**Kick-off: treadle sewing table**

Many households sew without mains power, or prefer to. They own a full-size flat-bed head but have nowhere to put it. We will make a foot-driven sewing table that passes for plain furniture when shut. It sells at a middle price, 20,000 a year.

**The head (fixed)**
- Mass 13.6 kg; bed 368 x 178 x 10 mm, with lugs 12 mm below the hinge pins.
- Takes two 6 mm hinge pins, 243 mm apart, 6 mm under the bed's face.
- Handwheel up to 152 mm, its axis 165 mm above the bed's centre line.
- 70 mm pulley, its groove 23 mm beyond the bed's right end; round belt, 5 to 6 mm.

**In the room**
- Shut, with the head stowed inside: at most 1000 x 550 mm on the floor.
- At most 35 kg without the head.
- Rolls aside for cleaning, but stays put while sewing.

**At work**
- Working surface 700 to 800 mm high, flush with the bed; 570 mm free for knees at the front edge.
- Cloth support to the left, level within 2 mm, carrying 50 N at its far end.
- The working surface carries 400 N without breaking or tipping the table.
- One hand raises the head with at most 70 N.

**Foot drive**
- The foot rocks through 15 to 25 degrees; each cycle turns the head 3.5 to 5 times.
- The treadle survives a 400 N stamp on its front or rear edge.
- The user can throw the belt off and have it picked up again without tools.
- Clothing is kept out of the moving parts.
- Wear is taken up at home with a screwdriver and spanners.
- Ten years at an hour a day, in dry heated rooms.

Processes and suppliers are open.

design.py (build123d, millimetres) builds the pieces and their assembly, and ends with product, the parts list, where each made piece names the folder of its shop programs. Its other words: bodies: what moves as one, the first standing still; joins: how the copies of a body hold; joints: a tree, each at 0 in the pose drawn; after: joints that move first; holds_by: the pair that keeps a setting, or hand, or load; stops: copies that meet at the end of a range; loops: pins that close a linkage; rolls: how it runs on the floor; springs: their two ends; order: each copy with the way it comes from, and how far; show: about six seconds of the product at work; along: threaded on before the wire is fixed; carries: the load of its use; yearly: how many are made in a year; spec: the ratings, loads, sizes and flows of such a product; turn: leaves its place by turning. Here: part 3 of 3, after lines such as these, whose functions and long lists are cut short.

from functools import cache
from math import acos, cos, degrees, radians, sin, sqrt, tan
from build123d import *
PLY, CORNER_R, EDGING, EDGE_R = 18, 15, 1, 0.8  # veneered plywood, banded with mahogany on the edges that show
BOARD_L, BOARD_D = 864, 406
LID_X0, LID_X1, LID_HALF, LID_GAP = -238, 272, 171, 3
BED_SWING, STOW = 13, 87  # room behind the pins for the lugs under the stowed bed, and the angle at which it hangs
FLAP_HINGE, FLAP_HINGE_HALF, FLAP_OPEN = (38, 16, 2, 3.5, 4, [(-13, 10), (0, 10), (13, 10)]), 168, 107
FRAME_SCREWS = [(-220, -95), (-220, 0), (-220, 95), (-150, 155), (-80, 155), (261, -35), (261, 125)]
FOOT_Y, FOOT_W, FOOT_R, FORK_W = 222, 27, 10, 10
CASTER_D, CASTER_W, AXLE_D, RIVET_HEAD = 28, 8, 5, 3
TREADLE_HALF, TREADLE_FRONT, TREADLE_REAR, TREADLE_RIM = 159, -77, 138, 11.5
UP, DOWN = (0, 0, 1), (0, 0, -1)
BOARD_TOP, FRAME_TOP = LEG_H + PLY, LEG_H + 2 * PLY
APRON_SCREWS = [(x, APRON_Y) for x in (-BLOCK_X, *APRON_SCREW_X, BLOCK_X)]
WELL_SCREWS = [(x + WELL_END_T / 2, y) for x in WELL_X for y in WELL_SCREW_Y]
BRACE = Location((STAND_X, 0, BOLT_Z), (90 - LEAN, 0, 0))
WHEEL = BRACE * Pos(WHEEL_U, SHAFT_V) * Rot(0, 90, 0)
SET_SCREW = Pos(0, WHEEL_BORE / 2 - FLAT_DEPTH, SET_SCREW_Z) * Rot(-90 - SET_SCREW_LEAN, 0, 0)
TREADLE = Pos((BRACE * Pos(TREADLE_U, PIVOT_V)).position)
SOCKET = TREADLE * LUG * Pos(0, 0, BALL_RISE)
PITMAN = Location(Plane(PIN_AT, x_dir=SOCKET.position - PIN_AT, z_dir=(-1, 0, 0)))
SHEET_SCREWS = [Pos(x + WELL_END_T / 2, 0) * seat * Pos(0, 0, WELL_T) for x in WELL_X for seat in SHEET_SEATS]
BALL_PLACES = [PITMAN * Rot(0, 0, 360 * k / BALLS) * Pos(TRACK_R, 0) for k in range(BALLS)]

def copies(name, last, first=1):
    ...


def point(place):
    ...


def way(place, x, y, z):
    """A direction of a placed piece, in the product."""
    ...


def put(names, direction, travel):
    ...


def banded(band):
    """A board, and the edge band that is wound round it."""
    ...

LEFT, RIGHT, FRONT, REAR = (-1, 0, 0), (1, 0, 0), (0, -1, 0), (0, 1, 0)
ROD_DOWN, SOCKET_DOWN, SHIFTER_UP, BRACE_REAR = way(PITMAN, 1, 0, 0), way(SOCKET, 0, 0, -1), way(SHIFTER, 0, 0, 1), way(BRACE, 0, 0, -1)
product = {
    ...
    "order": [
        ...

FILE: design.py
        {"group": "drive", "steps": [
            {"put": ["Crankshaft-1"]},
            *[{"put": [ring], "along": "Crankshaft-1"} for ring in ("Pitman head-1", "Race washer-1")],
            *[{"put": [f"Ball-{n}"], "path": [way(place, 2.1, 0, 2.1), way(place, 0, 0, 7.3), way(place, 35, 0, 0)]} for n, place in enumerate(BALL_PLACES, 1)],
            {"put": ["Race cap-1"], "along": "Crankshaft-1"},
            put("Brass pad-1", ROD_DOWN, 20),
            {"group": "rod", "steps": [{"put": ["Pitman rod-1"]}, {**put("Ball socket-1", way(PITMAN, -1, 0, 0), 330), "turn": {"at": point(SOCKET), "axis": RIGHT, "angle": Vector(ROD_DOWN).get_angle(Vector(SOCKET_DOWN))}},
                                       put("Socket plug-1", SOCKET_DOWN, 25), put("Jam nut-1", way(PITMAN, -1, 0, 0), 25)]},
            put("@rod", ROD_DOWN, 20),
            put("Flywheel-1", RIGHT, 40), put("Set screw-1", way(WHEEL * SET_SCREW, 0, 0, 1), 15),
            put("Treadle-1", SOCKET_DOWN, 40), put("Socket nut-1", SOCKET_DOWN, 25), put("Plug nut-1", SOCKET_DOWN, 15)]},
        {"put": ["@drive"], "path": [[4, 0, 0], [0, 300, 0]]},
        put("Cup screw-1", RIGHT, 40), put("Pivot screw-1", LEFT, 40), put("Pivot screw-2", RIGHT, 40),
        put("Lock nut-1", LEFT, 15), put(["Lock nut-2", "Cup nut-1"], RIGHT, 15),
        {"group": "guard", "steps": [
            {"put": ["Dress guard-1"]}, put(copies("Guard pin", 2), BRACE_REAR, 12), put("Stop pin-1", SHIFTER_UP, 12), put("Shifter spring-1", SHIFTER_UP, 20),
            {"group": "shifter", "steps": [{"put": ["Belt shifter-1"]}, put("Spring peg-1", SHIFTER_UP, 15)]},
            put("@shifter", SHIFTER_UP, 20), put("Shifter screw-1", SHIFTER_UP, 30)]},
        put("@guard", way(BRACE, 0, 0, 1), 100), put("Guard bolt-1", BRACE_REAR, 35),
        {"group": "guide", "steps": [{"put": ["Belt guide-1"]}, put("Guide nut-1", way(BRACE, 0, 0, 1), 25)]},
        put("@guide", BRACE_REAR, 20),
        *[step for n, out in ((1, LEFT), (2, RIGHT)) for step in (
            {"group": f"leg {n}", "steps": [{"put": [f"Side frame-{n}"]}, put(copies("Caster", 2 * n, 2 * n - 1), DOWN, 30),
                                            put(f"Axle rivet-{2 * n - 1}", FRONT, 35), put(f"Axle rivet-{2 * n}", FRONT, 35)]},
            put(f"@leg {n}", out, 30), put(copies("Brace bolt", 2 * n, 2 * n - 1), out, 40))],
        {"group": "top", "steps": [
            *banded("Board edging"), put(copies("Well end", 2), DOWN, 20), put(copies("Well screw", len(WELL_SCREWS)), UP, 50),
            put("Head rest-1", RIGHT, 20), put(copies("Rest screw", 2), RIGHT, 50), put("Rest pad-1", FRONT, 10),
            put(copies("Fixed leaf", 2), UP, 10), put(copies("Hinge screw", 6), UP, 20),
            {"group": "flap", "steps": [*banded("Flap edging"), put(copies("Moving leaf", 2), DOWN, 10), put(copies("Hinge screw", 12, 7), DOWN, 20)]},
            put("@flap", UP, 25), put(copies("Hinge pin", 2), RIGHT, 45),
            {"group": "frame and lid", "steps": [
                *banded("Frame edging"), *[put([f"Head hinge-{n}", f"Head pin-{n}"], UP, 45) for n in (1, 2)], put(copies("Head hinge screw", 2), UP, 20),
                put(copies("Lid hinge", 2), UP, 10), put(copies("Lid screw", 6), UP, 20),
                {"group": "lid", "steps": [*banded("Lid edging"), put(copies("Bumper", 2) + copies("Lid hinge leaf", 2), DOWN, 10), put(copies("Lid screw", 12, 7), DOWN, 20)]},
                put("@lid", UP, 20), put("Lid hinge pin-1", FRONT, 60), put("Lid hinge pin-2", REAR, 60)]},
            put("@frame and lid", UP, 30),
            {"group": "apron", "steps": [{"put": ["Apron-1"]}, put(copies("Dowel", 2), LEFT, 20), put(copies("Dowel", 4, 3), RIGHT, 20), put("End block-1", LEFT, 20), put("End block-2", RIGHT, 20)]},
            put("@apron", DOWN, 20), put(copies("Board screw", len(FRAME_SCREWS + APRON_SCREWS)), DOWN, 90),
            # the lift is put together slack; a fixture winds its spring and holds it until the brackets are screwed on
            {"group": "lift", "steps": [
                {"put": ["Belt plate-1"]}, put("Lift spring-1", LEFT, 20), put("Lift bracket-2", REAR, 40), put("Lift rod-1", RIGHT, 300), put("Lift bracket-1", LEFT, 45), put(copies("Clip", 2), DOWN, 20)]},
            put("@lift", DOWN, 60), put(copies("Bracket screw", 4), DOWN, 30), put("Well sheet-1", DOWN, 180),
            *[put(f"Sheet screw-{n}", way(place, 0, 0, 1), 25) for n, place in enumerate(SHEET_SCREWS, 1)]]},
        put("@top", UP, 200),
        *[{"put": copies("Stand screw", 2 * n, 2 * n - 1), "path": [[0, 0, -35], [out, 0, 0]]} for n, out in ((1, -200), (2, 200))],
    ],
    "carries": [{"on": ["Raised frame-1"], "newtons": 400}],
    "spec": {"size": [BOARD_L, 2 * (FOOT_Y + RIVET_HEAD) + FOOT_W, FRAME_TOP + LID_GAP + PLY], "loads": [{"on": "Treadle-1", "newtons": 400, "way": DOWN, "at": point(TREADLE * Pos(0, TREADLE_REAR))}]},

    "show": [{"move": {"lid": 180}, "seconds": 1.3}, {"move": {"flap": FLAP_OPEN}, "seconds": 0.6}, {"move": {"lift": STOW}, "seconds": 0.5},
             {"move": {"lift": 0, "head pin 1": 90, "head pin 2": 90}, "seconds": 0.5}, {"move": {"flap": 0}, "seconds": 0.6}, {"move": {"crank": 1080}, "seconds": 3, "steady": True}],
}
